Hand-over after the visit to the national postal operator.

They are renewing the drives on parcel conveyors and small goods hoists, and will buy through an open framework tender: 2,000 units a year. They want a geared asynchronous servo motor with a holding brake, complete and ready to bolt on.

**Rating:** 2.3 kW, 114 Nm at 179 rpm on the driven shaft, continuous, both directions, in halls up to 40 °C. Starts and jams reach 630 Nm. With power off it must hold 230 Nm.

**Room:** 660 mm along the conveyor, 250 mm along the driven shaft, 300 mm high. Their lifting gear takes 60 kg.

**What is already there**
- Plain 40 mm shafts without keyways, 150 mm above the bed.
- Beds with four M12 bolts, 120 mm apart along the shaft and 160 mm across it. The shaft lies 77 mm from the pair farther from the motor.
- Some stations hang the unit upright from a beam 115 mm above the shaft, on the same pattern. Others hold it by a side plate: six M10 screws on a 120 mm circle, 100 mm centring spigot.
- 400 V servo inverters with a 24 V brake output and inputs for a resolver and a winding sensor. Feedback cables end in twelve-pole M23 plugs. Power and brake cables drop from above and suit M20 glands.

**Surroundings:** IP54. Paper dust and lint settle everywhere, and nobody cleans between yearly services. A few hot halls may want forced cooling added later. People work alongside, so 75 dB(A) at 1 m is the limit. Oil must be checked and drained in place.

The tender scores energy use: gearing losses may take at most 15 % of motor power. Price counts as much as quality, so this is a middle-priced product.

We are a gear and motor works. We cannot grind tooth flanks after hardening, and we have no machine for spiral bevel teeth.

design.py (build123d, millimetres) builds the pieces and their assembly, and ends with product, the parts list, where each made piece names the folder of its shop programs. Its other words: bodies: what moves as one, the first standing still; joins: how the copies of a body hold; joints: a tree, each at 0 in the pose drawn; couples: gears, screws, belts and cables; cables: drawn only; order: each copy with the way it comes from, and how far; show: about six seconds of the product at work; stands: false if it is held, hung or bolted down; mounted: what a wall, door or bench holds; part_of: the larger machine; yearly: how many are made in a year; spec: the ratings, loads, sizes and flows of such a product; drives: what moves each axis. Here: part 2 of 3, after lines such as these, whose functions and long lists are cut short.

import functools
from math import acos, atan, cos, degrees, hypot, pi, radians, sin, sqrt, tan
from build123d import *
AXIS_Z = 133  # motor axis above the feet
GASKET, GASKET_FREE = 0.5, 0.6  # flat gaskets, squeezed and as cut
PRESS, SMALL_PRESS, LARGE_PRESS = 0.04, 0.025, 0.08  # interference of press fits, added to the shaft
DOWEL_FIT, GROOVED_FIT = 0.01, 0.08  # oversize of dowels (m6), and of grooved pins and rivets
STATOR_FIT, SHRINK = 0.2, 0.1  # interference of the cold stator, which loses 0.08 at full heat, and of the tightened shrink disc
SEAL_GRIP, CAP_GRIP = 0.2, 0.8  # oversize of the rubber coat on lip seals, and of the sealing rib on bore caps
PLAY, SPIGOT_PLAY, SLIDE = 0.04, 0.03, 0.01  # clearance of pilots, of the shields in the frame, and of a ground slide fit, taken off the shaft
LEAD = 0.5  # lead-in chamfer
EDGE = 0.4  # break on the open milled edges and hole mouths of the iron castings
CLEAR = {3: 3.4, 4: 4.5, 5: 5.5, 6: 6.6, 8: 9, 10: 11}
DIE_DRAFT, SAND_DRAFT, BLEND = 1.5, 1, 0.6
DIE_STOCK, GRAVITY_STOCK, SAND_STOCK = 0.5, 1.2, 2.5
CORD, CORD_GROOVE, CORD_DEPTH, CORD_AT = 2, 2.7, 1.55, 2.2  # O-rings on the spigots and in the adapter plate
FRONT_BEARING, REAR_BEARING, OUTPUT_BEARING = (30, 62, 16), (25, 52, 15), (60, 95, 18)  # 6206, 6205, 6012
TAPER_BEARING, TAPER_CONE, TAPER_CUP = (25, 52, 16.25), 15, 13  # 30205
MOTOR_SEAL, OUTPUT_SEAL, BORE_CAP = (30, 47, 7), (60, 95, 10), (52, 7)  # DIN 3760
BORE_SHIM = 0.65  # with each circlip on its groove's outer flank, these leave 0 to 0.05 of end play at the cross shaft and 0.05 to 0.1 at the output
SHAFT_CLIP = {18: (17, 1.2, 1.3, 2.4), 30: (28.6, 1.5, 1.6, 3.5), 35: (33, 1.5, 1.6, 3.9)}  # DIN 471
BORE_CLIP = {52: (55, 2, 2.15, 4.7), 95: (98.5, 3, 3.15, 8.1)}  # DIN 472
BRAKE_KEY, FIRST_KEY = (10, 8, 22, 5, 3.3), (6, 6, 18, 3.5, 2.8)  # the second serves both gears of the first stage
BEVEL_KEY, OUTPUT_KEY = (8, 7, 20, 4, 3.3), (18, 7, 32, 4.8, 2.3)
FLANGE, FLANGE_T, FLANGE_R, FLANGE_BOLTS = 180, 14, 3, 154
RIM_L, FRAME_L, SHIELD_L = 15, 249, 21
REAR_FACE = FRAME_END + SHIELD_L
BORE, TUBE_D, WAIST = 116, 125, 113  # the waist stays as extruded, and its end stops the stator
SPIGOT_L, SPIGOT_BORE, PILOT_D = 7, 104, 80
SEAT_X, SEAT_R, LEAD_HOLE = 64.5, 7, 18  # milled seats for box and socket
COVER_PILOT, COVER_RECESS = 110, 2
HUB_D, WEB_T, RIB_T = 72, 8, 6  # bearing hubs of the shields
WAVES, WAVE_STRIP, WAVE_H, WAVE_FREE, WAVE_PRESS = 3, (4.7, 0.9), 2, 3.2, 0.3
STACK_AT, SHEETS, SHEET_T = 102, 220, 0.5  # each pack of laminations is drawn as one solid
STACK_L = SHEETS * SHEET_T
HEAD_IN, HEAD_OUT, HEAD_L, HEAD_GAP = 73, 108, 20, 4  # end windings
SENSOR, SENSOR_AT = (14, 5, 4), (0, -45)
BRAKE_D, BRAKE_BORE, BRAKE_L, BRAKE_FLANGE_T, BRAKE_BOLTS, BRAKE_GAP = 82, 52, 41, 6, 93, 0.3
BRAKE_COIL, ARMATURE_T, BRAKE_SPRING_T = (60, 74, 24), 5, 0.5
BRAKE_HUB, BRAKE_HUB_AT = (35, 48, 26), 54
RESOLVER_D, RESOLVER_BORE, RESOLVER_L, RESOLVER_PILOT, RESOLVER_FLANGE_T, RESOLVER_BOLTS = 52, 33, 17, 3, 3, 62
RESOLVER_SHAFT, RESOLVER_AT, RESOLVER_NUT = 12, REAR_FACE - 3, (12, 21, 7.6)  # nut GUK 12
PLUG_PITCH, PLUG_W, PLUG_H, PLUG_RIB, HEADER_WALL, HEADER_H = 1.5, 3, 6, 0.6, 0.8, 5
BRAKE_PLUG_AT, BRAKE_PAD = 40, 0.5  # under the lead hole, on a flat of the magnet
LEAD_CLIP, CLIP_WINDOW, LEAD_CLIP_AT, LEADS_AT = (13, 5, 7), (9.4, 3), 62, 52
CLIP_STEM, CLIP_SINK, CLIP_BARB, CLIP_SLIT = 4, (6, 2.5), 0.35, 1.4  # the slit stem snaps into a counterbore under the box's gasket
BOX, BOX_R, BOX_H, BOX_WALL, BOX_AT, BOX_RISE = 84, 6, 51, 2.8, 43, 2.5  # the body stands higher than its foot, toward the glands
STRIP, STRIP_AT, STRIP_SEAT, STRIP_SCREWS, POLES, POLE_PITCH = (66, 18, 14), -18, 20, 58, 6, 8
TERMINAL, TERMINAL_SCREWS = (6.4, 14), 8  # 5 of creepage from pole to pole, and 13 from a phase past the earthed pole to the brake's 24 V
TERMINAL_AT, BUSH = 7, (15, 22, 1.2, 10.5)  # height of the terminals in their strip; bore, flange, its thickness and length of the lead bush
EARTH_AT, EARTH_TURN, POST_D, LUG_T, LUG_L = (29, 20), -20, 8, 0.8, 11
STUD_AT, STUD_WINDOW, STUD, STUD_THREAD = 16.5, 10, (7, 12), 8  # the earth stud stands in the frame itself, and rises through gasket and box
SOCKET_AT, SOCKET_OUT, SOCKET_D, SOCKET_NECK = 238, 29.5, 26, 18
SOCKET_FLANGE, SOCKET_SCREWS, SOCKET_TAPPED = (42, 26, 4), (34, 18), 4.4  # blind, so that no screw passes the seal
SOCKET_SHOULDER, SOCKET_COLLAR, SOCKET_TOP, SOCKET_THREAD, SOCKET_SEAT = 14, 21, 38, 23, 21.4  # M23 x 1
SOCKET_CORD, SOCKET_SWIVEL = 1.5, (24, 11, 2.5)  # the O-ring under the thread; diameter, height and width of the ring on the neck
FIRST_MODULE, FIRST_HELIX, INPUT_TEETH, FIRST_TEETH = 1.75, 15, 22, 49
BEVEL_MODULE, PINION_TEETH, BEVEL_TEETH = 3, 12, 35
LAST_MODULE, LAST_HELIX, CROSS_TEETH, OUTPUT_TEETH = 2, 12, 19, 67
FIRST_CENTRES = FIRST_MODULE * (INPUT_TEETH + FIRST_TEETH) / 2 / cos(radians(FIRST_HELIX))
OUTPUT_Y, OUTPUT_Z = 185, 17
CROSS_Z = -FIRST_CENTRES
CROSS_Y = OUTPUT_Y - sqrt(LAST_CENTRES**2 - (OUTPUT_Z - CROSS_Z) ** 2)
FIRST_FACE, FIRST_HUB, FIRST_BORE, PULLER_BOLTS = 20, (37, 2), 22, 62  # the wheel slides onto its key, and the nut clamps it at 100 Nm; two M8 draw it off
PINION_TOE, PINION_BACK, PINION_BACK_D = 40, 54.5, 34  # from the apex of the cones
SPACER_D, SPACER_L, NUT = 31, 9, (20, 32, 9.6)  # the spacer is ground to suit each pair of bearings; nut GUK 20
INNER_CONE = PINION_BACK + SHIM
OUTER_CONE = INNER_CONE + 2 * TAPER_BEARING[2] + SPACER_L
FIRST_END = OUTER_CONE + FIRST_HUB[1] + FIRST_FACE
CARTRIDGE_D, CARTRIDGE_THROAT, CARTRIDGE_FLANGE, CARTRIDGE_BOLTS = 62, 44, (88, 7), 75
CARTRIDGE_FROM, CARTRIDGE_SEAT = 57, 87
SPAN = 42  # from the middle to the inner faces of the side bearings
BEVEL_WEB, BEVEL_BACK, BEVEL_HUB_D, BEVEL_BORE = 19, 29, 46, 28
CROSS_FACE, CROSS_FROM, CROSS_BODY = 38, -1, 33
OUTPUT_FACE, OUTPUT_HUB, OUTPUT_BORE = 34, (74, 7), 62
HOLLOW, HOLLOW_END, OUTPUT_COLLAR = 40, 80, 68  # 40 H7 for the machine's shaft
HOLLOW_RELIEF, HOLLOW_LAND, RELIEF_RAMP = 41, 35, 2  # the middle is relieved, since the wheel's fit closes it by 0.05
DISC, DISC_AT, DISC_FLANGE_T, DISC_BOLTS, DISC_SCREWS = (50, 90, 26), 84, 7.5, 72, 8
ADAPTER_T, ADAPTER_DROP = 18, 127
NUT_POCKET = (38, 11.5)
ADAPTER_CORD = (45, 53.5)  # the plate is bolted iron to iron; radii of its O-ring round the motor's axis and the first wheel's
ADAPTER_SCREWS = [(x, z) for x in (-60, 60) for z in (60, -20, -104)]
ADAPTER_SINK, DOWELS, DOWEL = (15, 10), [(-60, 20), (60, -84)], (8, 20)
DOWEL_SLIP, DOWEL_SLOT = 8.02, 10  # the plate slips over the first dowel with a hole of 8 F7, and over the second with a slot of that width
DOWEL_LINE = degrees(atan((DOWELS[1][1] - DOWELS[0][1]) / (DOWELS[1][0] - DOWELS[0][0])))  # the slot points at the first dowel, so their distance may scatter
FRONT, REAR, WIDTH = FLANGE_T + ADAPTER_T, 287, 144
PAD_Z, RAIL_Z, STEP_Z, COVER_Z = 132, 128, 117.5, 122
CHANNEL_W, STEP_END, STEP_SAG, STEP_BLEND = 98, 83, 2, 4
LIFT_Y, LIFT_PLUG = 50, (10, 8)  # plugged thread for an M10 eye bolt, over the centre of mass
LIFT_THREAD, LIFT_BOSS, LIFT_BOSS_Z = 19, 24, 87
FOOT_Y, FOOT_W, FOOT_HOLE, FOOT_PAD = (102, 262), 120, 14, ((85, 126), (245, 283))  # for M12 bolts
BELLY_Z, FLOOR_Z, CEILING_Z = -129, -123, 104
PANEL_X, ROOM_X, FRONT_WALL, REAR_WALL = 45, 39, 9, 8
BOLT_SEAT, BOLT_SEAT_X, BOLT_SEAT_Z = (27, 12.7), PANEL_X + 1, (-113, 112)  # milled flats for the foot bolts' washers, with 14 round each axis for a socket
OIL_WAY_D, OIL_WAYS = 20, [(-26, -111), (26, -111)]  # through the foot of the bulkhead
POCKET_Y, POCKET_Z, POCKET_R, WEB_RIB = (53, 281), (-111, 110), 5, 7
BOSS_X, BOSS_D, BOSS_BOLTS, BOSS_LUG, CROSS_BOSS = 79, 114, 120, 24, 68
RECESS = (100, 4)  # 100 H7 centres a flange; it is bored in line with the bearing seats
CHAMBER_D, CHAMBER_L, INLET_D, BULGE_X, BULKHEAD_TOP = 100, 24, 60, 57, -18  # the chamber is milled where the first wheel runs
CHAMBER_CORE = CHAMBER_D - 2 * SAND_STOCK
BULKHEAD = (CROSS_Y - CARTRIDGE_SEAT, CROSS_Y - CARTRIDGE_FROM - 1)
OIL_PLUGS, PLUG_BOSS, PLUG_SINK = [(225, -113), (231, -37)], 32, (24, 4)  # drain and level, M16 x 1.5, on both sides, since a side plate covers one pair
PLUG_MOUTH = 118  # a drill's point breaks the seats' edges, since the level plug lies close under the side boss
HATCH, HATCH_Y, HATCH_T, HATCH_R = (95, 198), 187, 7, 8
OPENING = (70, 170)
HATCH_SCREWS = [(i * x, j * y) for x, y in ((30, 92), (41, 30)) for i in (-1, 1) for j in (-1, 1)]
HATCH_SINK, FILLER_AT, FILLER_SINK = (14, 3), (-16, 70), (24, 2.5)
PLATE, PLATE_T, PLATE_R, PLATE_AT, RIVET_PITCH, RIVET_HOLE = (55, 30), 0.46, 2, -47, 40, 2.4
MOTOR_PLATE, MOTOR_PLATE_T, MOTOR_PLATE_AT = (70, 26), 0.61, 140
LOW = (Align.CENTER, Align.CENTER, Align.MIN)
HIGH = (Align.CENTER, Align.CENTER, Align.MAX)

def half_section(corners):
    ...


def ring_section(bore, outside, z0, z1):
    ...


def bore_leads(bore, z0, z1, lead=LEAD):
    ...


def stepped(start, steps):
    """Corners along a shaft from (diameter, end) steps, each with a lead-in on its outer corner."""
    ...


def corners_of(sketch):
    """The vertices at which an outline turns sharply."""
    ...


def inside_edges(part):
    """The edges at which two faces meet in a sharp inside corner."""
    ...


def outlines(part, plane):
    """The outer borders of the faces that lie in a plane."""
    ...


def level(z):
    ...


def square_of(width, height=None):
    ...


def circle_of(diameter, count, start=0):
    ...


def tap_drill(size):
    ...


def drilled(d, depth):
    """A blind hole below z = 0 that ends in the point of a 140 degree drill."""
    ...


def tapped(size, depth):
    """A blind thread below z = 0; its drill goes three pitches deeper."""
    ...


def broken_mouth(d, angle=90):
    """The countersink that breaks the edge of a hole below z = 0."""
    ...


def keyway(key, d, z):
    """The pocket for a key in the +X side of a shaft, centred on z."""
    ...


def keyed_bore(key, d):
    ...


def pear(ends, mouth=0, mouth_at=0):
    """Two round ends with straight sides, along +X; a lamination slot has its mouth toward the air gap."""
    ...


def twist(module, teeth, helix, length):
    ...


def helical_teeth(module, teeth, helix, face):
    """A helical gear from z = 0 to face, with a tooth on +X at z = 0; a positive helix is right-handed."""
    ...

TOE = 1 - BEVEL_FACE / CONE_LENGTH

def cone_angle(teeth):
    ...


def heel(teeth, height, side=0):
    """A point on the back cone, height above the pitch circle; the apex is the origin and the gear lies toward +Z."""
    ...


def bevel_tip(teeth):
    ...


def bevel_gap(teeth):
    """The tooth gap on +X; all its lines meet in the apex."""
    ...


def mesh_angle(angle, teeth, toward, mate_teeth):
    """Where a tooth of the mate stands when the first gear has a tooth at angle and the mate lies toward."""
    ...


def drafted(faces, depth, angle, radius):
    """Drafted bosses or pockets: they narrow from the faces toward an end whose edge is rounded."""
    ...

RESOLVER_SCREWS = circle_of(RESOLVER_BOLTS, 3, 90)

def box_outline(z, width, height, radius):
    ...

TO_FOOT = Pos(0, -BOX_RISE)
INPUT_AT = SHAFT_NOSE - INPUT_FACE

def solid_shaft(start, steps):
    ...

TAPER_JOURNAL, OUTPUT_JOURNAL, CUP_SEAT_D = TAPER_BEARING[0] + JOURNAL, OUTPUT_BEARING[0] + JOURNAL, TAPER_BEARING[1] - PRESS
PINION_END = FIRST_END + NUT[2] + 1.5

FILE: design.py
PINION_STEPS = [(TAPER_JOURNAL, OUTER_CONE - 1), (FIRST_BORE - SLIDE, FIRST_END - 1.5), (NUT[0], PINION_END)]
PINION_RELIEF = (NUT[0] - 1.6, FIRST_END - 1.5, FIRST_END + 0.5)
FIRST_KEY_AT = (OUTER_CONE + FIRST_END) / 2 - 1


def bevel_pinion_blank():
    tip = bevel_tip(PINION_TEETH)
    return [(0, PINION_TOE), (2 * tip.X * PINION_TOE / tip.Z, PINION_TOE), (2 * tip.X, tip.Z), (2 * tip.X, tip.Z + 1), (PINION_BACK_D, PINION_BACK),
            (TAPER_JOURNAL, PINION_BACK), *stepped(PINION_BACK, PINION_STEPS)[1:], (0, PINION_END)]


def make_bevel_pinion():
    with BuildPart() as pinion:
        revolve(half_section(bevel_pinion_blank()), Axis.Z)
        with PolarLocations(0, PINION_TEETH):
            add(bevel_gap(PINION_TEETH), mode=Mode.SUBTRACT)
        root, z0, z1 = PINION_RELIEF
        revolve(ring_section(root, root + 4, z0, z1), Axis.Z, mode=Mode.SUBTRACT)
        add(keyway(FIRST_KEY, FIRST_BORE, FIRST_KEY_AT), mode=Mode.SUBTRACT)
    return pinion.part


def bevel_wheel_blank():
    tip, foot = bevel_tip(BEVEL_TEETH), heel(BEVEL_TEETH, -2 * BEVEL_MODULE)
    dish = 2 * (tip.X * TOE - (BEVEL_WEB - tip.Z * TOE) / tan(cone_angle(BEVEL_TEETH)))
    return [(BEVEL_BORE, BEVEL_WEB, LEAD), (dish, BEVEL_WEB), (2 * tip.X * TOE, tip.Z * TOE), (2 * tip.X, tip.Z), (2 * tip.X, tip.Z + 1), (2 * foot.X, foot.Z),
            (2 * foot.X, BEVEL_BACK, 1), (BEVEL_HUB_D, BEVEL_BACK), (BEVEL_HUB_D, SPAN, 1), (BEVEL_BORE, SPAN, LEAD)]


def make_bevel_wheel():
    with BuildPart() as wheel:
        revolve(half_section(bevel_wheel_blank()), Axis.Z)
        with PolarLocations(0, BEVEL_TEETH):
            add(bevel_gap(BEVEL_TEETH), mode=Mode.SUBTRACT)
        extrude(keyed_bore(BEVEL_KEY, BEVEL_BORE), 2 * SPAN, mode=Mode.SUBTRACT)
    return wheel.part


CROSS_END = SPAN + TAPER_CONE
CROSS_STEPS = [(TAPER_JOURNAL, -SPAN + 0.5), (BEVEL_BORE + SMALL_PRESS, -BEVEL_WEB), (CROSS_BODY, SPAN), (TAPER_JOURNAL, CROSS_END)]
BEVEL_KEY_AT = (BEVEL_WEB + SPAN) / 2


def make_cross_shaft():
    with BuildPart() as shaft:
        revolve(solid_shaft(-CROSS_END, CROSS_STEPS), Axis.Z)
        with Locations(level(CROSS_FROM)):
            add(helical_teeth(LAST_MODULE, CROSS_TEETH, LAST_HELIX, CROSS_FACE))
        add(keyway(BEVEL_KEY, BEVEL_BORE, -BEVEL_KEY_AT), mode=Mode.SUBTRACT)
    return shaft.part


OUTPUT_FROM = SPAN - OUTPUT_HUB[1] - OUTPUT_FACE


def make_output_wheel():
    with BuildPart() as wheel:
        add(helical_teeth(LAST_MODULE, OUTPUT_TEETH, -LAST_HELIX, OUTPUT_FACE))
        with Locations(level(OUTPUT_FACE)):
            Cylinder(OUTPUT_HUB[0] / 2, OUTPUT_HUB[1], align=LOW)
        revolve(bore_leads(OUTPUT_BORE, 0, OUTPUT_FACE + OUTPUT_HUB[1]), Axis.Z, mode=Mode.SUBTRACT)
        extrude(keyed_bore(OUTPUT_KEY, OUTPUT_BORE), 2 * OUTPUT_FACE, mode=Mode.SUBTRACT)
    return wheel.part


OUTPUT_END = DISC_AT + DISC[2]
OUTPUT_STEPS = [(OUTPUT_JOURNAL, -SPAN), (OUTPUT_COLLAR, OUTPUT_FROM), (OUTPUT_BORE + LARGE_PRESS, SPAN - 0.5), (OUTPUT_JOURNAL, DISC_AT), (DISC[0], OUTPUT_END)]
OUTPUT_KEY_AT = (OUTPUT_FROM + SPAN) / 2
RELIEF_FROM, RELIEF_TO = HOLLOW_LAND - HOLLOW_END, OUTPUT_END - HOLLOW_LAND


def make_output_shaft():
    with BuildPart() as shaft:
        revolve(solid_shaft(-HOLLOW_END, OUTPUT_STEPS), Axis.Z)
        revolve(bore_leads(HOLLOW, -HOLLOW_END, OUTPUT_END), Axis.Z, mode=Mode.SUBTRACT)
        relief = [(HOLLOW, RELIEF_FROM), (HOLLOW_RELIEF, RELIEF_FROM + RELIEF_RAMP), (HOLLOW_RELIEF, RELIEF_TO - RELIEF_RAMP), (HOLLOW, RELIEF_TO)]
        revolve(half_section([(0, RELIEF_FROM), *relief, (0, RELIEF_TO)]), Axis.Z, mode=Mode.SUBTRACT)
        add(keyway(OUTPUT_KEY, OUTPUT_BORE, OUTPUT_KEY_AT), mode=Mode.SUBTRACT)
    return shaft.part


CUP_SEATS = (INNER_CONE + TAPER_BEARING[2], OUTER_CONE - TAPER_BEARING[2])
CARTRIDGE_BACK = CARTRIDGE_SEAT + CARTRIDGE_FLANGE[1]
CARTRIDGE_OUTSIDE = [(CARTRIDGE_D - PLAY, CARTRIDGE_FROM, 1), (CARTRIDGE_D - PLAY, CARTRIDGE_SEAT), (CARTRIDGE_FLANGE[0], CARTRIDGE_SEAT, LEAD),
                     (CARTRIDGE_FLANGE[0], CARTRIDGE_BACK, LEAD)]
CARTRIDGE_INSIDE = [(CUP_SEAT_D, CARTRIDGE_BACK, LEAD), (CUP_SEAT_D, CUP_SEATS[1]), (CARTRIDGE_THROAT, CUP_SEATS[1]),
                    (CARTRIDGE_THROAT, CUP_SEATS[0]), (CUP_SEAT_D, CUP_SEATS[0]), (CUP_SEAT_D, CARTRIDGE_FROM, LEAD)]
CARTRIDGE_SCREWS = circle_of(CARTRIDGE_BOLTS, 4, 45)


def make_pinion_cartridge():
    with BuildPart() as cartridge:
        revolve(half_section(CARTRIDGE_OUTSIDE + CARTRIDGE_INSIDE), Axis.Z)
        with Locations(*[(x, y, CARTRIDGE_SEAT) for x, y in CARTRIDGE_SCREWS]):
            Hole(CLEAR[6] / 2)
    return cartridge.part


SPACER_BORE, SPACER_EDGE = TAPER_BEARING[0] + 0.2, 0.3
SPACER_LENGTH = OUTER_CONE - INNER_CONE - 2 * TAPER_CONE


def make_bearing_spacer():
    with BuildPart() as spacer:
        revolve(half_section([(d, z, SPACER_EDGE) for d, z in ((SPACER_BORE, 0), (SPACER_D, 0), (SPACER_D, SPACER_LENGTH), (SPACER_BORE, SPACER_LENGTH))]), Axis.Z)
    return spacer.part


# ================================================================ gear housing
def front_plane(y):
    """Looking at the housing from the motor: x to the right, the sketch's y upward."""
    return Plane.XZ.offset(-y)


def boss_outline():
    with BuildSketch() as boss:
        with Locations((OUTPUT_Y, OUTPUT_Z)):
            Circle(BOSS_D / 2)
            with Locations(*circle_of(BOSS_BOLTS, 6, 30)):
                Circle(BOSS_LUG / 2)
    return boss.sketch


@functools.cache
def housing_outside():
    """The outside as cast, parted in the middle."""
    s, lean = SAND_STOCK, WIDTH / 2 * tan(radians(SAND_DRAFT))
    rail, belly = RAIL_Z + lean, BELLY_Z - lean
    pads = lambda low, high: [p for a, b in FOOT_PAD for p in ((a - 2, low), (a + 1, high), (b - 1, high), (b + 2, low))]
    top, bottom = pads(rail, PAD_Z + s + 0.5), pads(belly, -AXIS_Z - s - 0.5)
    with BuildSketch() as outline:
        with BuildLine():
            Polyline((FRONT - s - 0.5, rail), *top[:-2], (REAR, top[-2][1]), (REAR, bottom[-2][1]), *bottom[-3::-1], (FRONT - s - 0.5, belly), close=True)
        make_face()
        fillet(outline.vertices(), 4)
    with BuildSketch() as pockets:
        with Locations((sum(POCKET_Y) / 2, sum(POCKET_Z) / 2)):
            Rectangle(POCKET_Y[1] - POCKET_Y[0], POCKET_Z[1] - POCKET_Z[0])
        add(boss_outline(), mode=Mode.SUBTRACT)
        SlotCenterPoint(((CROSS_Y + OUTPUT_Y) / 2, (CROSS_Z + OUTPUT_Z) / 2), (CROSS_Y, CROSS_Z), CROSS_BOSS, mode=Mode.SUBTRACT)
        with Locations((CROSS_Y, CROSS_Z)):
            Rectangle(CROSS_BOSS / 2, AXIS_Z, mode=Mode.SUBTRACT)
        with Locations((OUTPUT_Y, OUTPUT_Z)):
            Rectangle(2 * REAR, WEB_RIB, mode=Mode.SUBTRACT)
            Rectangle(BOSS_LUG + 1, AXIS_Z, align=(Align.CENTER, Align.MIN), mode=Mode.SUBTRACT)
        with Locations(OIL_PLUGS[0]):
            Circle(PLUG_BOSS / 2, mode=Mode.SUBTRACT)
        with Locations(OIL_PLUGS[1]):
            Circle(PLUG_BOSS / 2, mode=Mode.SUBTRACT)
            with Locations((0, 6 - PLUG_BOSS / 2)):
                Rectangle(OIL_PLUGS[1][0] - OUTPUT_Y, PLUG_BOSS, align=(Align.MAX, Align.MIN), mode=Mode.SUBTRACT)
        fillet(corners_of(pockets.sketch_local), POCKET_R)
    with BuildSketch(level(PANEL_X - 1)) as bulge:
        with Locations((BULKHEAD[0] - 6, CROSS_Z)):
            RectangleRounded(30, CHAMBER_D - 14, 8)
    with BuildPart() as half:
        add(drafted(outline.faces(), WIDTH / 2, SAND_DRAFT, 2))
        add(drafted((level(WIDTH / 2) * pockets.sketch).faces(), PANEL_X - WIDTH / 2, 2, 3), mode=Mode.SUBTRACT)
        add(drafted(bulge.sketch.faces(), BULGE_X - PANEL_X + 1, 10, 3))
        with Locations((OUTPUT_Y, OUTPUT_Z, WIDTH / 2)):
            Cone(BOSS_D / 2 - 0.5, BOSS_D / 2 - 1, BOSS_X + s - WIDTH / 2, align=LOW)
            with Locations(*circle_of(BOSS_BOLTS, 6, 30)):
                Cone(BOSS_LUG / 2 - 0.5, BOSS_LUG / 2 - 1, BOSS_X + s - WIDTH / 2, align=LOW)
        mirror(about=Plane.XY)
    with BuildPart() as outside:
        with Locations(Plane.YZ):
            add(half.part)
    return outside.part


def inlet_outline():
    with BuildSketch() as inlet:
        Circle(INLET_D / 2)
        with Locations((0, CROSS_Z)):
            Circle(CHAMBER_CORE / 2)
        fillet([v for v in inlet.vertices() if CROSS_Z < v.Y < -1 and abs(v.X) < INLET_D / 2 - 1], 6)
    return inlet.sketch


def housing_step():
    """The hollow step before the cover, which blends up into the cover's seat."""
    start = FRONT - SAND_STOCK - 1
    with BuildPart() as step:
        with BuildSketch(front_plane(start)) as section:
            with BuildLine():
                floor = ThreePointArc((-CHANNEL_W / 2, STEP_Z + STEP_SAG), (0, STEP_Z), (CHANNEL_W / 2, STEP_Z + STEP_SAG))
                Polyline(floor @ 1, (CHANNEL_W / 2, PAD_Z + 10), (-CHANNEL_W / 2, PAD_Z + 10), floor @ 0)
            make_face()
            fillet(section.vertices(), 2)
        extrude(amount=start - STEP_END)
        with BuildSketch(Plane.YZ) as side:
            with Locations((start, STEP_Z - 0.5)):
                Rectangle(STEP_END - start, PAD_Z, align=(Align.MIN, Align.MIN))
            fillet(side.vertices().group_by(Axis.X)[-1].sort_by(Axis.Y)[0], STEP_BLEND)
        extrude(amount=CHANNEL_W, both=True, mode=Mode.INTERSECT)
    return step.part


@functools.cache
def housing_room():
    """What the sand core leaves hollow: gear room, front chamber, cored bores and the channel for the cover."""
    s, front, rear = SAND_STOCK, FRONT + FRONT_WALL, REAR - REAR_WALL
    with BuildPart() as room:
        with BuildSketch(Plane.YZ) as side:
            with BuildLine():
                Polyline((front, FLOOR_Z), (BULKHEAD[0] - s, FLOOR_Z), (BULKHEAD[0] - s, BULKHEAD_TOP), (BULKHEAD[1], BULKHEAD_TOP), (BULKHEAD[1], FLOOR_Z), (rear, FLOOR_Z),
                         (rear, CEILING_Z), (STEP_END, CEILING_Z), (STEP_END - 12, STEP_Z - 8), (front, STEP_Z - 8), close=True)
            make_face()
            fillet(side.vertices(), 6)
        extrude(amount=ROOM_X, both=True)
        fillet([e for f in room.faces().filter_by(Axis.X) for e in f.edges()], 4)
        with BuildSketch(level(STEP_Z), mode=Mode.PRIVATE) as boss:  # under the lifting thread
            SlotCenterPoint((0, FRONT), (0, LIFT_Y), LIFT_BOSS + 2)
        add(drafted((level(STEP_Z) * boss.sketch_local).faces(), LIFT_BOSS_Z - STEP_Z, 2, 4), mode=Mode.SUBTRACT)
        fillet(room.edges(Select.NEW), 3)
        extrude(front_plane(FRONT - 2 * s) * inlet_outline(), FRONT - 2 * s - BULKHEAD[0] + s)
        with Locations(front_plane(BULKHEAD[0] - 2 * s) * Pos(0, CROSS_Z)):
            Cylinder(CARTRIDGE_D / 2 - s, BULKHEAD[1] - BULKHEAD[0] + 4 * s, align=HIGH)
        with BuildSketch(front_plane(BULKHEAD[0] - 4 * s)):
            with Locations(*OIL_WAYS):
                Circle(OIL_WAY_D / 2)
        extrude(amount=BULKHEAD[0] - BULKHEAD[1] - 7 * s)
        for y, z, d in ((OUTPUT_Y, OUTPUT_Z, OUTPUT_BEARING[1]), (CROSS_Y, CROSS_Z, TAPER_BEARING[1])):
            with Locations(Plane.YZ * Pos(y, z)):
                Cylinder(d / 2 - s, 2 * BOSS_X + 3 * s)
        with BuildSketch(level(CEILING_Z - 6)):
            with Locations((0, HATCH_Y)):
                RectangleRounded(*OPENING, 12)
        extrude(amount=PAD_Z - CEILING_Z + 6)
        add(housing_step())
        with BuildSketch(front_plane(STEP_END)):
            with Locations((0, COVER_Z + s)):
                RectangleRounded(CHANNEL_W, PAD_Z + 10 - COVER_Z - s, 2, align=(Align.CENTER, Align.MIN))
        extrude(amount=STEP_END - REAR - 0.5)
    return room.part


OUTPUT_CLIP, CROSS_CLIP = SPAN + OUTPUT_BEARING[2] + BORE_SHIM, SPAN + TAPER_BEARING[2] + BORE_SHIM
RECESS_X = BOSS_X - RECESS[1]
SIDE_BORES = [(OUTPUT_Y, OUTPUT_Z, OUTPUT_BEARING[1], RECESS_X, OUTPUT_CLIP), (CROSS_Y, CROSS_Z, TAPER_BEARING[1], WIDTH / 2, CROSS_CLIP)]
FOOT_HOLES = [(x * FOOT_W / 2, y) for x in (-1, 1) for y in FOOT_Y]
BOSS_THREAD, PLUG_THREAD, HATCH_THREAD, ADAPTER_THREAD, CARTRIDGE_THREAD, DOWEL_HOLE = 16, 14, 10, 14, 11, 11
COVER_SEAT_W = CHANNEL_W - 1
SEAT_BREAK = 43  # both ends of the cover's seat are broken this far from the middle, where the cutter still clears the rails
SEAT_REAR = REAR - SEAT_BREAK * tan(radians(SAND_DRAFT))
SEAT_ENDS = [((SEAT_BREAK, STEP_END), (-SEAT_BREAK, STEP_END)), ((-SEAT_BREAK, SEAT_REAR), (0, REAR)), ((0, REAR), (SEAT_BREAK, SEAT_REAR))]
OUTER_FACES = [level(PAD_Z), Plane((0, 0, -AXIS_Z), z_dir=(0, 0, -1)), front_plane(FRONT), Plane.YZ.offset(BOSS_X), Plane((-BOSS_X, 0, 0), z_dir=(-1, 0, 0))]
BOLT_SEATS = [(y, z + way * BOLT_SEAT[1] / 2) for y in FOOT_Y for z, way in zip(BOLT_SEAT_Z, (1, -1))]


def bore_groove(d, face):
    """Diameter and limits of a DIN 472 groove whose clip lies between a part at z = face and its loaded flank."""
    groove, thick, width, _ = BORE_CLIP[d]
    return groove, face + thick - width, face + thick


@functools.cache
def housing_faced():
    """The casting with its pads, feet, motor face and side bosses milled flat."""
    with BuildPart() as housing:
        add(housing_outside())
        add(housing_room(), mode=Mode.SUBTRACT)
        for face in OUTER_FACES:
            with Locations(face):
                Box(3 * REAR, 3 * REAR, 10, align=LOW, mode=Mode.SUBTRACT)
    return housing.part


def make_gear_housing():
    with BuildPart() as housing:
        add(housing_faced())
        chamfer([edge for face in OUTER_FACES for border in outlines(housing.part, face) for edge in border.edges()], EDGE)
        with Locations((0, REAR, COVER_Z)):
            Box(COVER_SEAT_W, 2 * (REAR - STEP_END + 5), PAD_Z - COVER_Z, align=LOW, mode=Mode.SUBTRACT)
        for start, end in SEAT_ENDS:
            along = Vector(end) - Vector(start)
            with BuildSketch(Plane((*start, COVER_Z), x_dir=(0, 0, 1), z_dir=along)):
                RegularPolygon(EDGE, 4)
            extrude(amount=along.length, mode=Mode.SUBTRACT)
        for y, z, d, face, clip in SIDE_BORES:
            with BuildPart(mode=Mode.PRIVATE) as bore:
                revolve(half_section([(0, 0), (d, 0), (d, face - 1), (d + 4, face + 1), (0, face + 1)]), Axis.Z)
                revolve(ring_section(0, *bore_groove(d, clip)), Axis.Z)
                mirror(about=Plane.XY)
            with Locations(Plane.YZ * Pos(y, z)):
                add(bore.part, mode=Mode.SUBTRACT)
        for way in (-1, 1):  # centring and threads for a flange or torque arm
            with Locations(Plane((way * BOSS_X, OUTPUT_Y, OUTPUT_Z), z_dir=(way, 0, 0))):
                CounterSinkHole(RECESS[0] / 2, RECESS[0] / 2 + LEAD, RECESS[1], 90)
            with Locations(*[Plane((way * BOSS_X, OUTPUT_Y + y, OUTPUT_Z + z), z_dir=(way, 0, 0)) for y, z in circle_of(BOSS_BOLTS, 6, 30)]):
                add(tapped(10, BOSS_THREAD), mode=Mode.SUBTRACT)
                add(broken_mouth(10), mode=Mode.SUBTRACT)
        with Locations(*[Plane((way * WIDTH / 2, y, z), z_dir=(way, 0, 0)) for way in (-1, 1) for y, z in OIL_PLUGS]):
            Cylinder(PLUG_SINK[0] / 2, PLUG_SINK[1], align=HIGH, mode=Mode.SUBTRACT)
            add(broken_mouth(PLUG_SINK[0], PLUG_MOUTH), mode=Mode.SUBTRACT)
            Cylinder(16 / 2, PLUG_SINK[1] + PLUG_THREAD, align=HIGH, mode=Mode.SUBTRACT)
            Cylinder(tap_drill(16) / 2, WIDTH / 2 - ROOM_X + 4, align=HIGH, mode=Mode.SUBTRACT)
        with Locations(*[Plane((x, y, z), z_dir=(0, 0, z)) for x, y in FOOT_HOLES for z in (PAD_Z, -AXIS_Z)]):
            Cylinder(FOOT_HOLE / 2, PAD_Z - POCKET_Z[1] + 3, align=HIGH, mode=Mode.SUBTRACT)
            add(broken_mouth(FOOT_HOLE), mode=Mode.SUBTRACT)
        for way in (-1, 1):
            with BuildSketch(Plane.YZ.offset(way * BOLT_SEAT_X)):
                with Locations(*BOLT_SEATS):
                    SlotCenterToCenter(*BOLT_SEAT)
            extrude(amount=way * (BOSS_X - BOLT_SEAT_X), mode=Mode.SUBTRACT)
            with BuildSketch(Plane.YZ.offset(way * WIDTH / 2)):
                with Locations(*BOLT_SEATS):
                    SlotCenterToCenter(BOLT_SEAT[0], BOLT_SEAT[1] + 2 * EDGE)
            extrude(amount=-way * 2 * EDGE, taper=45, mode=Mode.SUBTRACT)
        with Locations(*[Plane((x, y, z), z_dir=(0, 0, -z)) for x, y in FOOT_HOLES for z in BOLT_SEAT_Z]):
            add(broken_mouth(FOOT_HOLE), mode=Mode.SUBTRACT)
        with Locations(*[(x, HATCH_Y + y, COVER_Z) for x, y in HATCH_SCREWS]):
            add(tapped(6, HATCH_THREAD), mode=Mode.SUBTRACT)
        with Locations((0, LIFT_Y, STEP_Z + 1)):
            add(tapped(10, LIFT_THREAD + 1), mode=Mode.SUBTRACT)
        with Locations(front_plane(FRONT)):
            with Locations((0, CROSS_Z)):
                Cylinder(CHAMBER_D / 2, CHAMBER_L, align=HIGH, mode=Mode.SUBTRACT)
            with Locations(*ADAPTER_SCREWS):
                add(tapped(8, ADAPTER_THREAD), mode=Mode.SUBTRACT)
            with Locations(*DOWELS):
                add(drilled(DOWEL[0], DOWEL_HOLE + 1), mode=Mode.SUBTRACT)
                add(broken_mouth(DOWEL[0]), mode=Mode.SUBTRACT)
        with Locations(front_plane(BULKHEAD[0]) * Pos(0, CROSS_Z)):
            Cylinder(CARTRIDGE_FLANGE[0] / 2 + 1, 2 * SAND_STOCK, align=LOW, mode=Mode.SUBTRACT)
            CounterSinkHole(CARTRIDGE_D / 2, CARTRIDGE_D / 2 + LEAD, BULKHEAD[1] - BULKHEAD[0] + 1, 90)
            with Locations(*CARTRIDGE_SCREWS):
                add(tapped(6, CARTRIDGE_THREAD), mode=Mode.SUBTRACT)
    return housing.part


def adapter_outline():
    with BuildSketch() as outline:
        Rectangle(FLANGE + 0.4, FLANGE + 0.4)
        Rectangle(WIDTH, ADAPTER_DROP, align=(Align.CENTER, Align.MAX))
        fillet(outline.vertices(), FLANGE_R + 1)
    return outline.sketch


@functools.cache
def adapter_casting():
    with BuildPart() as casting:
        add(drafted((level(-ADAPTER_T - SAND_STOCK) * adapter_outline()).faces(), ADAPTER_T + 2 * SAND_STOCK, SAND_DRAFT, 0))
        with Locations(level(SAND_STOCK)):
            Cone(PILOT_D / 2 - SAND_STOCK - 1, PILOT_D / 2 - SAND_STOCK, ADAPTER_T + 2 * SAND_STOCK, align=HIGH, mode=Mode.SUBTRACT)
    return casting.part


def adapter_cord(grow=0):
    """The line of the O-ring that closes the inlet."""
    return Rot(0, 0, -90) * pear(((0, ADAPTER_CORD[0] + grow), (FIRST_CENTRES, ADAPTER_CORD[1] + grow)))


@functools.cache
def adapter_faced():
    with BuildPart() as plate:
        add(adapter_casting())
        split(bisect_by=level(0), keep=Keep.BOTTOM)
        split(bisect_by=level(-ADAPTER_T), keep=Keep.TOP)
    return plate.part


def make_adapter_plate():
    with BuildPart() as plate:
        add(adapter_faced())
        chamfer([edge for z in (0, -ADAPTER_T) for border in outlines(plate.part, level(z)) for edge in border.edges()], EDGE)
        CounterSinkHole(PILOT_D / 2, PILOT_D / 2 + 1, ADAPTER_T, 90)
        with Locations(*square_of(FLANGE_BOLTS)):
            Hole(10 / 2)
        with Locations(*ADAPTER_SCREWS):
            CounterBoreHole(CLEAR[8] / 2, ADAPTER_SINK[0] / 2, ADAPTER_SINK[1])
        with Locations(DOWELS[0]):
            Hole(DOWEL_SLIP / 2)
        with BuildSketch():
            with Locations(DOWELS[1]):
                SlotOverall(DOWEL_SLOT, DOWEL_SLIP, rotation=DOWEL_LINE)
        extrude(amount=-ADAPTER_T, mode=Mode.SUBTRACT)
        with Locations((0, CROSS_Z, -ADAPTER_T)):
            Cylinder(NUT_POCKET[0] / 2, NUT_POCKET[1], align=LOW, mode=Mode.SUBTRACT)
        with BuildSketch(level(-ADAPTER_T)):
            add(adapter_cord(CORD_GROOVE / 2))
            add(adapter_cord(-CORD_GROOVE / 2), mode=Mode.SUBTRACT)
        extrude(amount=CORD_DEPTH, mode=Mode.SUBTRACT)
    return plate.part


RIVETS = [(way * RIVET_PITCH / 2, PLATE_AT) for way in (-1, 1)]
RIVET_D, RIVET_L = 2, 4
FILLER_BOSS, FILLER_DROP, FILLER_CORE = 25, 8, 13  # a boss under the cover gives the plug its full thread

@functools.cache
def gear_cover_casting():
    with BuildSketch() as pockets:  # ribbed underside
        RectangleRounded(OPENING[0] - 4, OPENING[1] - 4, 10)
        with Locations((0, PLATE_AT), (0, 0), (0, -PLATE_AT - 4)):
            Rectangle(HATCH[0], 5, mode=Mode.SUBTRACT)
        with Locations((-OPENING[0] / 2, OPENING[1] / 2)):
            Rectangle(OPENING[0], 2 * (OPENING[1] / 2 + PLATE_AT + 4), mode=Mode.SUBTRACT)
        fillet([v for v in pockets.vertices() if abs(v.Y) < OPENING[1] / 2 - 15 or abs(v.X) < 1], 4)
    with BuildPart() as casting:
        add(drafted(box_outline(-DIE_STOCK, *HATCH, HATCH_R).faces(), HATCH_T + DIE_STOCK, 2, 1))
        add(drafted((level(-DIE_STOCK) * pockets.sketch).faces(), HATCH_T / 2 + DIE_STOCK, 5, 1.5), mode=Mode.SUBTRACT)
        for x, y in HATCH_SCREWS:
            out = (0, y / abs(y)) if abs(y) > HATCH[0] / 2 else (x / abs(x), 0)
            with BuildSketch(level(HATCH_T), mode=Mode.PRIVATE) as scallop:
                SlotCenterPoint((x + 5 * out[0], y + 5 * out[1]), (x, y), HATCH_SINK[0])
            add(drafted((level(HATCH_T) * scallop.sketch_local).faces(), -HATCH_SINK[1], 8, 0), mode=Mode.SUBTRACT)
        with Locations((*FILLER_AT, HATCH_T)):
            Cone(FILLER_SINK[0] / 2 - 0.4, FILLER_SINK[0] / 2, FILLER_SINK[1], align=HIGH, mode=Mode.SUBTRACT)
        with Locations((*FILLER_AT, -DIE_STOCK)):
            Cone(FILLER_BOSS / 2 - 0.3, FILLER_BOSS / 2, FILLER_DROP - DIE_STOCK, align=HIGH)
            Cone(FILLER_CORE / 2 + 0.3, FILLER_CORE / 2, FILLER_DROP - DIE_STOCK, align=HIGH, mode=Mode.SUBTRACT)
            Cone(FILLER_CORE / 2, FILLER_CORE / 2 + 0.3, HATCH_T, align=LOW, mode=Mode.SUBTRACT)
        fillet(inside_edges(casting.part), BLEND)
    return casting.part


def make_gear_cover():
    with BuildPart() as cover:
        add(gear_cover_casting())
        with BuildSketch():
            Rectangle(2 * HATCH[0], 2 * HATCH[1])
            with Locations(FILLER_AT):
                Circle(FILLER_BOSS / 2 + 1, mode=Mode.SUBTRACT)
        extrude(amount=-FILLER_DROP, mode=Mode.SUBTRACT)
        with Locations(*HATCH_SCREWS):
            Hole(CLEAR[6] / 2)
        with Locations(FILLER_AT):
            Hole(16 / 2)
        with Locations(*[(x, y, HATCH_T) for x, y in RIVETS]):
            add(drilled(RIVET_D, RIVET_L + 0.5), mode=Mode.SUBTRACT)
    return cover.part


def make_gear_cover_gasket():
    with BuildPart() as gasket:
        with BuildSketch():
            RectangleRounded(*HATCH, HATCH_R)
            RectangleRounded(OPENING[0] - 2, OPENING[1], 12, mode=Mode.SUBTRACT)
            with Locations(*HATCH_SCREWS):
                Circle(CLEAR[6] / 2, mode=Mode.SUBTRACT)
        extrude(amount=GASKET_FREE)
    return gasket.part


def make_gear_rating_plate():
    with BuildPart() as plate:
        with BuildSketch():
            RectangleRounded(*PLATE, PLATE_R)
            with GridLocations(RIVET_PITCH, 0, 2, 1):
                Circle(RIVET_HOLE / 2, mode=Mode.SUBTRACT)
        extrude(amount=PLATE_T)
    return plate.part


def make_motor_rating_plate():
    with BuildPart() as plate:
        extrude(box_outline(0, *MOTOR_PLATE, PLATE_R), MOTOR_PLATE_T)
    return plate.part


# ================================================================ bought parts
def hexagon(across, z):
    with BuildSketch(level(z)) as shape:
        RegularPolygon(across / 2, 6, major_radius=False)
    return shape.sketch


def make_cap_screw(size, length):
    head, key = {3: (5.5, 2.5), 4: (7, 3), 5: (8.5, 4), 6: (10, 5), 8: (13, 6), 10: (16, 8)}[size]
    with BuildPart() as screw:
        revolve(half_section([(0, -length), (size, -length, size / 10), (size, 0), (head, 0), (head, size, size / 10), (0, size)]), Axis.Z)
        extrude(hexagon(key, size), -0.55 * size, mode=Mode.SUBTRACT)
    return screw.part


def make_button_screw(length):
    with BuildPart() as screw:
        revolve(half_section([(0, -length), (6, -length, 0.6), (6, 0), (10.5, 0), (10.5, 0.5), (9.5, 1.3), (7.5, 2.4), (5, 3.3), (0, 3.3)]), Axis.Z)
        extrude(hexagon(4, 3.3), -2.1, mode=Mode.SUBTRACT)
    return screw.part


def make_countersunk_screw(size, length):
    head = 2.24 * size
    with BuildPart() as screw:
        revolve(half_section([(0, -length), (size, -length, size / 10), (size, (size - head) / 2), (head, 0), (0, 0)]), Axis.Z)
        extrude(hexagon(2.5, 0), -0.4 * size, mode=Mode.SUBTRACT)
    return screw.part


def make_ring(bore, outside, width):
    with BuildPart() as ring:
        revolve(ring_section(bore, outside, 0, width), Axis.Z)
    return ring.part


def make_pin(d, length):
    with BuildPart() as pin:
        revolve(half_section([(0, 0), (d, 0, LEAD), (d, length, LEAD), (0, length)]), Axis.Z)
    return pin.part


def make_drive_rivet():
    with BuildPart() as rivet:
        revolve(half_section([(0, -RIVET_L), (RIVET_D + GROOVED_FIT, -RIVET_L, 0.3), (RIVET_D + GROOVED_FIT, 0), (3.7, 0), (3.3, 0.7), (1.8, 1.3), (0, 1.3)]), Axis.Z)
    return rivet.part


def make_key(key):
    with BuildPart() as part:
        with BuildSketch(Plane.YZ):
            SlotOverall(key[2], key[0], rotation=90)
        extrude(amount=key[1])
    return part.part


def make_circlip(groove, thick, width):
    """An open ring on the groove's floor, width wide at its back and tapering to its eyes; inward if width is negative."""
    floor, eye = groove / 2, groove / 2 + 0.7 * width
    with BuildPart() as clip:
        with BuildSketch():
            (inner, inner_at), (outer, outer_at) = sorted([(floor, 0), (eye, -0.3 * width)])
            with Locations((outer_at, 0)):
                Circle(outer)
            with Locations((inner_at, 0)):
                Circle(inner, mode=Mode.SUBTRACT)
            Rectangle(groove, groove / 8, align=(Align.MIN, Align.CENTER), mode=Mode.SUBTRACT)
            turn = (groove / 16 + abs(width) / 3) / eye
            with Locations(*[(eye * cos(turn), way * eye * sin(turn)) for way in (-1, 1)]):
                Circle(0.55 * abs(width))
                Circle(0.22 * abs(width), mode=Mode.SUBTRACT)
        extrude(amount=thick)
    return clip.part


def make_shaft_clip(d):
    return make_circlip(SHAFT_CLIP[d][0], SHAFT_CLIP[d][1], SHAFT_CLIP[d][3])


def make_bore_clip(d):
    return make_circlip(BORE_CLIP[d][0], BORE_CLIP[d][1], -BORE_CLIP[d][3])


def race(bearing):
    return bearing[0] + 0.32 * (bearing[1] - bearing[0])


def ball_track(bearing, play):
    bore, outside, width = bearing
    return Pos(0, 0, width / 2) * Torus((bore + outside) / 4, 0.14 * (outside - bore) + play, mode=Mode.PRIVATE)


def make_inner_ring(bearing):
    bore, _, width = bearing
    with BuildPart() as ring:
        revolve(half_section([(bore, 0, LEAD), (race(bearing), 0), (race(bearing), width), (bore, width, LEAD)]), Axis.Z)
        add(ball_track(bearing, 0.03), mode=Mode.SUBTRACT)
    return ring.part


def make_outer_ring(bearing):
    """The outer ring with the balls and shields, which lie back from its faces."""
    bore, outside, width = bearing
    inner, lip = race(bearing) + 0.06, outside - 0.2 * (outside - bore)
    with BuildPart() as ring:
        revolve(half_section([(inner, 0.6), (lip, 0.6), (lip, 0), (outside, 0, LEAD), (outside, width, LEAD), (lip, width), (lip, width - 0.6), (inner, width - 0.6)]), Axis.Z)
        add(ball_track(bearing, 0))
    return ring.part


def make_taper_cone():
    """Cone and rollers of a 30205, the cone's back face on z = 0."""
    bore, outside, width = TAPER_BEARING
    with BuildPart() as cone:
        revolve(half_section([(bore, 0, LEAD), (37, 0), (37, 1.5), (47.5, width - TAPER_CUP), (42, TAPER_CONE - 0.8), (33, TAPER_CONE - 0.8), (33, TAPER_CONE), (bore, TAPER_CONE, LEAD)]), Axis.Z)
    return cone.part


def make_taper_cup():
    _, outside, width = TAPER_BEARING
    with BuildPart() as cup:
        revolve(half_section([(47.56, width - TAPER_CUP), (outside, width - TAPER_CUP, LEAD), (outside, width, LEAD), (42.06, width), (42.06, TAPER_CONE - 0.8)]), Axis.Z)
    return cup.part


def make_lip_seal(seal):
    """Its open side, toward the oil, is on z = 0."""
    bore, outside, width = seal[0], seal[1] + SEAL_GRIP, seal[2]
    with BuildPart() as part:
        revolve(half_section([(outside - 4, 0), (outside, 0, LEAD), (outside, width, LEAD), (bore + 1, width), (bore + 2, width / 2), (bore - 0.4, width / 4),
                              (bore + 2, 1), (bore + 5, 1), (bore + 5, width - 2), (outside - 4, width - 2)]), Axis.Z)
    return part.part


def make_bore_cap():
    outside, width = BORE_CAP
    rib = [(outside, 1.5), (outside + CAP_GRIP, 2.5), (outside + CAP_GRIP, width - 2.5), (outside, width - 1.5)]
    with BuildPart() as cap:
        revolve(half_section([(outside - 4, 0), (outside, 0, LEAD), *rib, (outside, width, LEAD), (0, width), (0, width - 2), (outside - 4, width - 2)]), Axis.Z)
    return cap.part


def make_o_ring(seat):
    with BuildPart() as ring:
        Torus((seat - 2 * CORD_DEPTH + CORD) / 2, CORD / 2)
    return ring.part


def make_adapter_ring():
    path = adapter_cord().wire()
    with BuildPart() as ring:
        with BuildSketch(Plane(path @ 0, z_dir=path % 0)):
            Circle(CORD / 2)
        sweep(path=path)
    return ring.part


def make_wave_spring():
    """It presses on the rear bearing's outer ring."""
    outside, (width, strip), crest_angle = REAR_BEARING[1] - 0.6, WAVE_STRIP, 180 / WAVES
    inside = outside - 2 * width
    with BuildPart() as spring:
        for k in range(2 * WAVES):
            with Locations(Pos(0, 0, (k % 2) * (WAVE_H + WAVE_PRESS - strip)) * Rot(0, 0, crest_angle * k - 1)):
                with BuildPart(mode=Mode.PRIVATE) as crest:
                    revolve(ring_section(inside, outside, 0, strip), Axis.Z, crest_angle)
                add(crest.part)
            with Locations(Rot(0, 0, crest_angle * k - 2)):
                with BuildPart(mode=Mode.PRIVATE) as flank:
                    revolve(ring_section(inside, outside, 0, WAVE_H + WAVE_PRESS), Axis.Z, 2)
                add(flank.part)
    return spring.part


def make_slotted_nut(bore, outside, width):
    with BuildPart() as nut:
        revolve(half_section([(bore, 0), (outside, 0, 1), (outside, width, LEAD), (bore, width)]), Axis.Z)
        with PolarLocations(outside / 2, 4):
            Box(outside / 8, outside / 8, width, align=LOW, mode=Mode.SUBTRACT)
    return nut.part


def make_oil_plug():
    with BuildPart() as plug:
        revolve(half_section([(0, -12), (16, -12, 1), (16, 0), (21, 0), (21, 3, LEAD), (0, 3)]), Axis.Z)
        extrude(hexagon(8, 3), -7.5, mode=Mode.SUBTRACT)
    return plug.part


def make_breather_plug():
    with BuildPart() as plug:
        add(make_oil_plug())
        with Locations(level(-12)):
            Cylinder(3, 5.5, align=LOW, mode=Mode.SUBTRACT)  # the porous disc lies between this bore and the socket
    return plug.part


def make_lifting_plug():
    d, length = LIFT_PLUG[0] + GROOVED_FIT, LIFT_PLUG[1]
    with BuildPart() as plug:
        revolve(half_section([(0, 0), (d, 0), (d, -length, LEAD), (d - 3, -length), (d - 3, -1.2), (0, -1.2)]), Axis.Z)
    return plug.part


def plug_outline(poles, grow=0):
    """A row of contacts with a rib on one side, so that the plug goes in one way only."""
    with BuildSketch() as outline:
        Rectangle((poles + 0.5) * PLUG_PITCH + grow, PLUG_W + grow)
        with Locations((0, PLUG_W / 2)):
            Rectangle(PLUG_PITCH + grow, 2 * PLUG_RIB + grow)
    return outline.sketch


def make_header(poles):
    with BuildPart() as header:
        extrude(plug_outline(poles, 2 * HEADER_WALL), HEADER_H)
        extrude(level(HEADER_WALL) * plug_outline(poles), HEADER_H, mode=Mode.SUBTRACT)
    return header.part


def make_plug(poles):
    with BuildPart() as plug:
        extrude(plug_outline(poles, PRESS), PLUG_H)
        chamfer(plug.faces().sort_by(Axis.Z)[0].edges(), 0.3)
    return plug.part


CLIP_FOOT = sqrt(WAIST**2 - LEAD_CLIP[0] ** 2) / 2


def make_lead_clip():
    """Its stem points to +Z, and the leads run along Y."""
    with BuildPart() as clip:
        Box(*LEAD_CLIP, align=HIGH)
        with BuildSketch(Plane.XZ):
            with Locations((0, LEADS_AT - CLIP_FOOT)):
                SlotOverall(*CLIP_WINDOW)
        extrude(amount=LEAD_CLIP[1], both=True, mode=Mode.SUBTRACT)
        stem, catch = CLIP_STEM - 0.1, SEAT_X - CLIP_SINK[1] - CLIP_FOOT
        revolve(half_section([(0, 0), (stem, 0), (stem, catch), (CLIP_STEM + 2 * CLIP_BARB, catch), (stem - 1, catch + 2), (0, catch + 2)]), Axis.Z)
        Box(CLIP_SLIT, 2 * CLIP_STEM, 2 * catch, align=LOW, mode=Mode.SUBTRACT)
        with Locations(*[(0, way * (stem / 2 + 1), 0) for way in (-1, 1)]):
            Box(2 * CLIP_STEM, 2 + 2 * CLIP_BARB, 2 * catch, align=LOW, mode=Mode.SUBTRACT)
    return clip.part


def make_brake_magnet():
    with BuildPart() as magnet:
        revolve(half_section([(BRAKE_BORE, 0), (SPIGOT_BORE - PLAY, 0, LEAD), (SPIGOT_BORE - PLAY, BRAKE_FLANGE_T), (BRAKE_D, BRAKE_FLANGE_T), (BRAKE_D, BRAKE_L), (BRAKE_BORE, BRAKE_L)]), Axis.Z)
        revolve(ring_section(*BRAKE_COIL[:2], BRAKE_L - BRAKE_COIL[2] - 1, BRAKE_L), Axis.Z, mode=Mode.SUBTRACT)
        with Locations(*circle_of(BRAKE_BOLTS, 4, 45)):
            Hole(CLEAR[5] / 2)
        with Locations((BRAKE_D / 2, 0, BRAKE_PLUG_AT - RIM_L)):
            Box(2 * BRAKE_PAD, BRAKE_D / 4, 2 * HEADER_H, mode=Mode.SUBTRACT)
    return magnet.part


ARMATURE_AT = RIM_L + BRAKE_L + BRAKE_GAP


def make_brake_armature():
    """Flanged hub, diaphragm spring and armature ring, riveted together."""
    bore, hub, length = BRAKE_HUB
    ring = ARMATURE_AT - BRAKE_HUB_AT
    face = ring + ARMATURE_T + BRAKE_SPRING_T
    with BuildPart() as armature:
        revolve(half_section([(bore, 0, LEAD), (hub, 0), (hub, face), (BRAKE_D, face), (BRAKE_D, face + 5, LEAD), (hub + 6, face + 6), (hub, length), (bore, length, LEAD)]), Axis.Z)
        revolve(ring_section(*BRAKE_COIL[:2], ring + ARMATURE_T, face), Axis.Z)
        revolve(ring_section(BRAKE_BORE + 2, BRAKE_D, ring, ring + ARMATURE_T), Axis.Z)
        extrude(keyed_bore(BRAKE_KEY, bore), length, mode=Mode.SUBTRACT)
    return armature.part


def make_resolver_stator():
    with BuildPart() as stator:
        revolve(half_section([(RESOLVER_BORE, -RESOLVER_PILOT), (RESOLVER_D - PLAY, -RESOLVER_PILOT, LEAD), (RESOLVER_D - PLAY, 0), (HUB_D, 0), (HUB_D, RESOLVER_FLANGE_T),
                              (RESOLVER_D, RESOLVER_FLANGE_T), (RESOLVER_D, RESOLVER_L, LEAD), (RESOLVER_BORE, RESOLVER_L)]), Axis.Z)
        with Locations(*RESOLVER_SCREWS):
            Hole(CLEAR[4] / 2)
    return stator.part


def make_resolver_rotor():
    d, n = RESOLVER_BORE - 0.6, RESOLVER_L
    with BuildPart() as rotor:
        revolve(half_section([(RESOLVER_SHAFT, 0, LEAD), (d, 0), (d, n / 2), (d - 6, n / 2), (d - 6, n / 2 + 2), (d, n / 2 + 2), (d, n), (RESOLVER_SHAFT, n)]), Axis.Z)
    return rotor.part


POLE_X = [(k - (POLES - 1) / 2) * POLE_PITCH for k in range(POLES)]


def make_terminal_strip():
    length, width, height = STRIP
    with BuildPart() as strip:
        Box(length, width, 4, align=LOW)
        Box(POLES * POLE_PITCH + 1, width, height, align=LOW)
        with Locations(*[(x, 0, height) for x in POLE_X]):
            Box(POLE_PITCH - 1, width, height - TERMINAL_AT, align=HIGH, mode=Mode.SUBTRACT)
        with GridLocations(STRIP_SCREWS, 0, 2, 1):
            Hole(CLEAR[4] / 2)
    return strip.part


def make_terminal():
    with BuildPart() as terminal:
        Box(*TERMINAL, 1, align=LOW)
        with Locations(*[(0, way * TERMINAL_SCREWS / 2, 1) for way in (-1, 1)]):
            Cylinder(2.8, 2.2, align=LOW)
        with Locations(*[(0, way * TERMINAL_SCREWS / 2, 3.2) for way in (-1, 1)]):
            Box(6, 0.8, 1, align=HIGH, mode=Mode.SUBTRACT)
    return terminal.part


def make_earth_lug():
    with BuildPart() as lug:
        with BuildSketch():
            Circle(4)
            Rectangle(3.2, LUG_L - 4, align=(Align.CENTER, Align.MAX))
            Circle(4.3 / 2, mode=Mode.SUBTRACT)
        extrude(amount=LUG_T)
        with Locations(Plane.XZ.offset(LUG_L) * Pos(0, 1.7)):
            Cylinder(1.8, 5, align=HIGH)
    return lug.part


def make_earth_stud():
    with BuildPart() as stud:
        extrude(hexagon(STUD[0], 0), STUD[1])
        revolve(half_section([(0, 0), (4, 0), (4, -STUD_THREAD, 0.4), (0, -STUD_THREAD)]), Axis.Z)
        with Locations(level(STUD[1])):
            add(tapped(4, STUD_THREAD), mode=Mode.SUBTRACT)
    return stud.part


def make_lead_bush():
    bore, flange, thick, length = BUSH
    with BuildPart() as bush:
        revolve(half_section([(bore, -length, 0.3), (LEAD_HOLE + 0.4, -length, LEAD), (LEAD_HOLE + 0.4, 0), (flange, 0), (flange, thick), (bore, thick, LEAD)]), Axis.Z)
    return bush.part


def make_cable_gland(ring):
    """M20 x 1.5; ring is the height of the collar under its hexagon."""
    with BuildPart() as gland:
        revolve(half_section([(13, -6), (20, -6, LEAD), (20, 0), (23.5, 0), (23.5, ring + 0.5), (20, ring + 0.5), (20, ring + 9), (21.5, ring + 9),
                              (21.5, ring + 20), (20, ring + 22.5), (16.5, ring + 24), (13, ring + 24)]), Axis.Z)
        for z0, z1 in ((ring + 1.5, ring + 5.5), (ring + 10, ring + 19)):
            with BuildPart(mode=Mode.PRIVATE) as flats:
                extrude(hexagon(22, z0), z1 - z0)
                revolve(half_section([(18, z0), (24.4, z0, 1), (24.4, z1, 1), (18, z1)]), Axis.Z, mode=Mode.INTERSECT)
            add(flats.part)
    return gland.part


def make_gland_seal():
    with BuildPart() as seal:
        revolve(half_section([(0, 0), (13, 0), (13, 9), (9, 9), (9, 4), (0, 4)]), Axis.Z)
    return seal.part


def upright(height):
    """Across the socket's barrel, which points along its +Y."""
    return Plane((0, height, SOCKET_OUT), x_dir=(1, 0, 0), z_dir=(0, 1, 0))


def make_socket_body():
    with BuildPart() as body:
        extrude(box_outline(0, *SOCKET_FLANGE[:2], 4), SOCKET_FLANGE[2])
        with BuildSketch():
            with Locations((0, -2.5)):
                RectangleRounded(SOCKET_NECK + 4, SOCKET_NECK + 2, 6)
        extrude(amount=SOCKET_OUT)
        with Locations(level(SOCKET_SWIVEL[1])):
            Cylinder(SOCKET_SWIVEL[0] / 2, SOCKET_SWIVEL[2], align=LOW)
        elbow = SOCKET_OUT - SOCKET_D / 2 - 1
        with BuildLine() as bend:
            Polyline((0, 0, elbow), (0, 0, SOCKET_OUT), (0, SOCKET_COLLAR - 2, SOCKET_OUT))
        with BuildSketch(level(elbow)):
            Circle(SOCKET_D / 2)
        sweep(path=bend.wire(), transition=Transition.RIGHT)
        Cylinder(SOCKET_NECK / 2 - 3, SOCKET_OUT + 5, align=LOW, mode=Mode.SUBTRACT)
        with Locations(upright(-6)):
            Cylinder(SOCKET_NECK / 2, 2 * SOCKET_SHOULDER, align=LOW, mode=Mode.SUBTRACT)
        with Locations(upright(SOCKET_SHOULDER)):
            Cylinder(SOCKET_SEAT / 2, SOCKET_COLLAR, align=LOW, mode=Mode.SUBTRACT)
        with Locations(*square_of(*SOCKET_SCREWS)):
            Hole(CLEAR[3] / 2)
    return body.part


def make_socket_seal():
    with BuildPart() as seal:
        with BuildSketch():
            RectangleRounded(*SOCKET_FLANGE[:2], 4)
            Circle(SOCKET_NECK / 2 - 3, mode=Mode.SUBTRACT)
            with Locations(*square_of(*SOCKET_SCREWS)):
                Circle(CLEAR[3] / 2, mode=Mode.SUBTRACT)
        extrude(amount=GASKET_FREE)
    return seal.part


def make_socket_sleeve():
    collar, top, d = SOCKET_COLLAR - SOCKET_SHOULDER, SOCKET_TOP - SOCKET_SHOULDER, SOCKET_THREAD
    with BuildPart() as sleeve:
        revolve(half_section([(SOCKET_NECK, 0), (SOCKET_SEAT + PRESS, 0), (SOCKET_SEAT + PRESS, collar - 2), (SOCKET_D, collar - 2), (d, collar), (d - 2, collar),
                              (d - 2, collar + 2), (d, collar + 2), (d, top - 3), (d - 1, top - 2.5), (d - 1, top, 0.3), (d - 3, top), (d - 3, collar), (SOCKET_NECK, collar)]), Axis.Z)
    return sleeve.part


def make_socket_ring():
    with BuildPart() as ring:
        Torus((SOCKET_THREAD - 2 + SOCKET_CORD) / 2, SOCKET_CORD / 2)
    return ring.part


def make_socket_insert():
    with BuildPart() as insert:
        Cylinder((SOCKET_THREAD - 3 + PRESS) / 2, 5, align=LOW)
        with Locations(*circle_of(13, 9), *circle_of(5, 3, 30)):
            Cylinder(0.5, 12, align=LOW)
        with Locations((0, (SOCKET_THREAD - 3) / 2 - 1, 0)):
            Box(1.6, 1.6, 13, align=LOW)
    return insert.part


DISC_CONE = (DISC[0] + 5, DISC[0] + 9)
DISC_RING = DISC[2] - DISC_FLANGE_T - 0.5


def make_shrink_ring():
    with BuildPart() as ring:
        revolve(half_section([(DISC_CONE[0], 0), (DISC[1], 0, 1), (DISC[1], DISC_RING, LEAD), (DISC_CONE[1], DISC_RING)]), Axis.Z)
        with Locations(*circle_of(DISC_BOLTS, DISC_SCREWS)):
            Hole(6 / 2)
    return ring.part


def make_shrink_cone():
    face = DISC[2] - DISC_FLANGE_T
    with BuildPart() as cone:
        revolve(half_section([(DISC[0] - SHRINK, 0, LEAD), (DISC_CONE[0], 0), (DISC_CONE[1], DISC_RING), (DISC_CONE[1], face), (DISC[1], face, LEAD), (DISC[1], DISC[2], 1), (DISC[0] - SHRINK, DISC[2])]), Axis.Z)
        with Locations(*[(x, y, DISC[2]) for x, y in circle_of(DISC_BOLTS, DISC_SCREWS)]):
            CounterBoreHole(CLEAR[6] / 2, 6, 3.5)
    return cone.part


# ================================================================ places
GEARBOX = Pos(0, 0, AXIS_Z)
FLIP = Rot(180, 0, 0)
MOTOR = GEARBOX * Plane.XZ.location
PINION = GEARBOX * Pos(0, CROSS_Y, CROSS_Z) * Plane.XZ.location
CROSS = GEARBOX * Pos(0, CROSS_Y, CROSS_Z) * Plane.YZ.location
OUTPUT = GEARBOX * Pos(0, OUTPUT_Y, OUTPUT_Z) * Plane.YZ.location
HATCH_SEAT = GEARBOX * Pos(0, HATCH_Y, COVER_Z)
HATCH_FACE = HATCH_SEAT * Pos(0, 0, GASKET)
BOX_SEAT = GEARBOX * Pos(SEAT_X, -BOX_AT, 0) * Plane.YZ.location
TERMINAL_BOX = BOX_SEAT * Pos(0, BOX_RISE, GASKET)
BOX_FOOT_FACE = TERMINAL_BOX * TO_FOOT
EARTH = TERMINAL_BOX * Pos(*EARTH_AT, STRIP_SEAT + LUG_T) * Rot(0, 0, EARTH_TURN)
STUD_FOOT = BOX_SEAT * Pos(STUD_AT, 0, LUG_T)
FRAME_EARTH = STUD_FOOT * Pos(0, 0, STUD[1]) * Rot(0, 0, 180)
WINDING_FRONT, WINDING_REAR = STACK_AT - HEAD_GAP - HEAD_L, STACK_AT + STACK_L + HEAD_GAP + HEAD_L
BRAKE_HEADER = MOTOR * Plane((BRAKE_D / 2 - BRAKE_PAD, 0, BRAKE_PLUG_AT), x_dir=(0, 1, 0), z_dir=(1, 0, 0)).location
RESOLVER_HEADER = MOTOR * Pos(RESOLVER_BOLTS / 2, 0, REAR_FACE - COVER_RECESS + RESOLVER_FLANGE_T) * Rot(0, 0, -90)
SENSOR_HEADER = MOTOR * Pos(*SENSOR_AT, WINDING_REAR + SENSOR[2])
SOCKET_FACE = GEARBOX * Pos(SEAT_X, -SOCKET_AT, 0) * Plane.YZ.location
SOCKET = SOCKET_FACE * Pos(0, 0, GASKET)
SIDES = (Rot(0, 0, 0), FLIP)

# The turn of each shaft at which all teeth are in mesh
FIRST_AT = OUTER_CONE + FIRST_HUB[1]
CROSS_TURN = 180
PINION_TURN = 180 / PINION_TEETH
ROTOR_TURN = mesh_angle(PINION_TURN, FIRST_TEETH, 90, INPUT_TEETH) - twist(FIRST_MODULE, INPUT_TEETH, FIRST_HELIX, FIRST_AT - CROSS_Y - INPUT_AT)
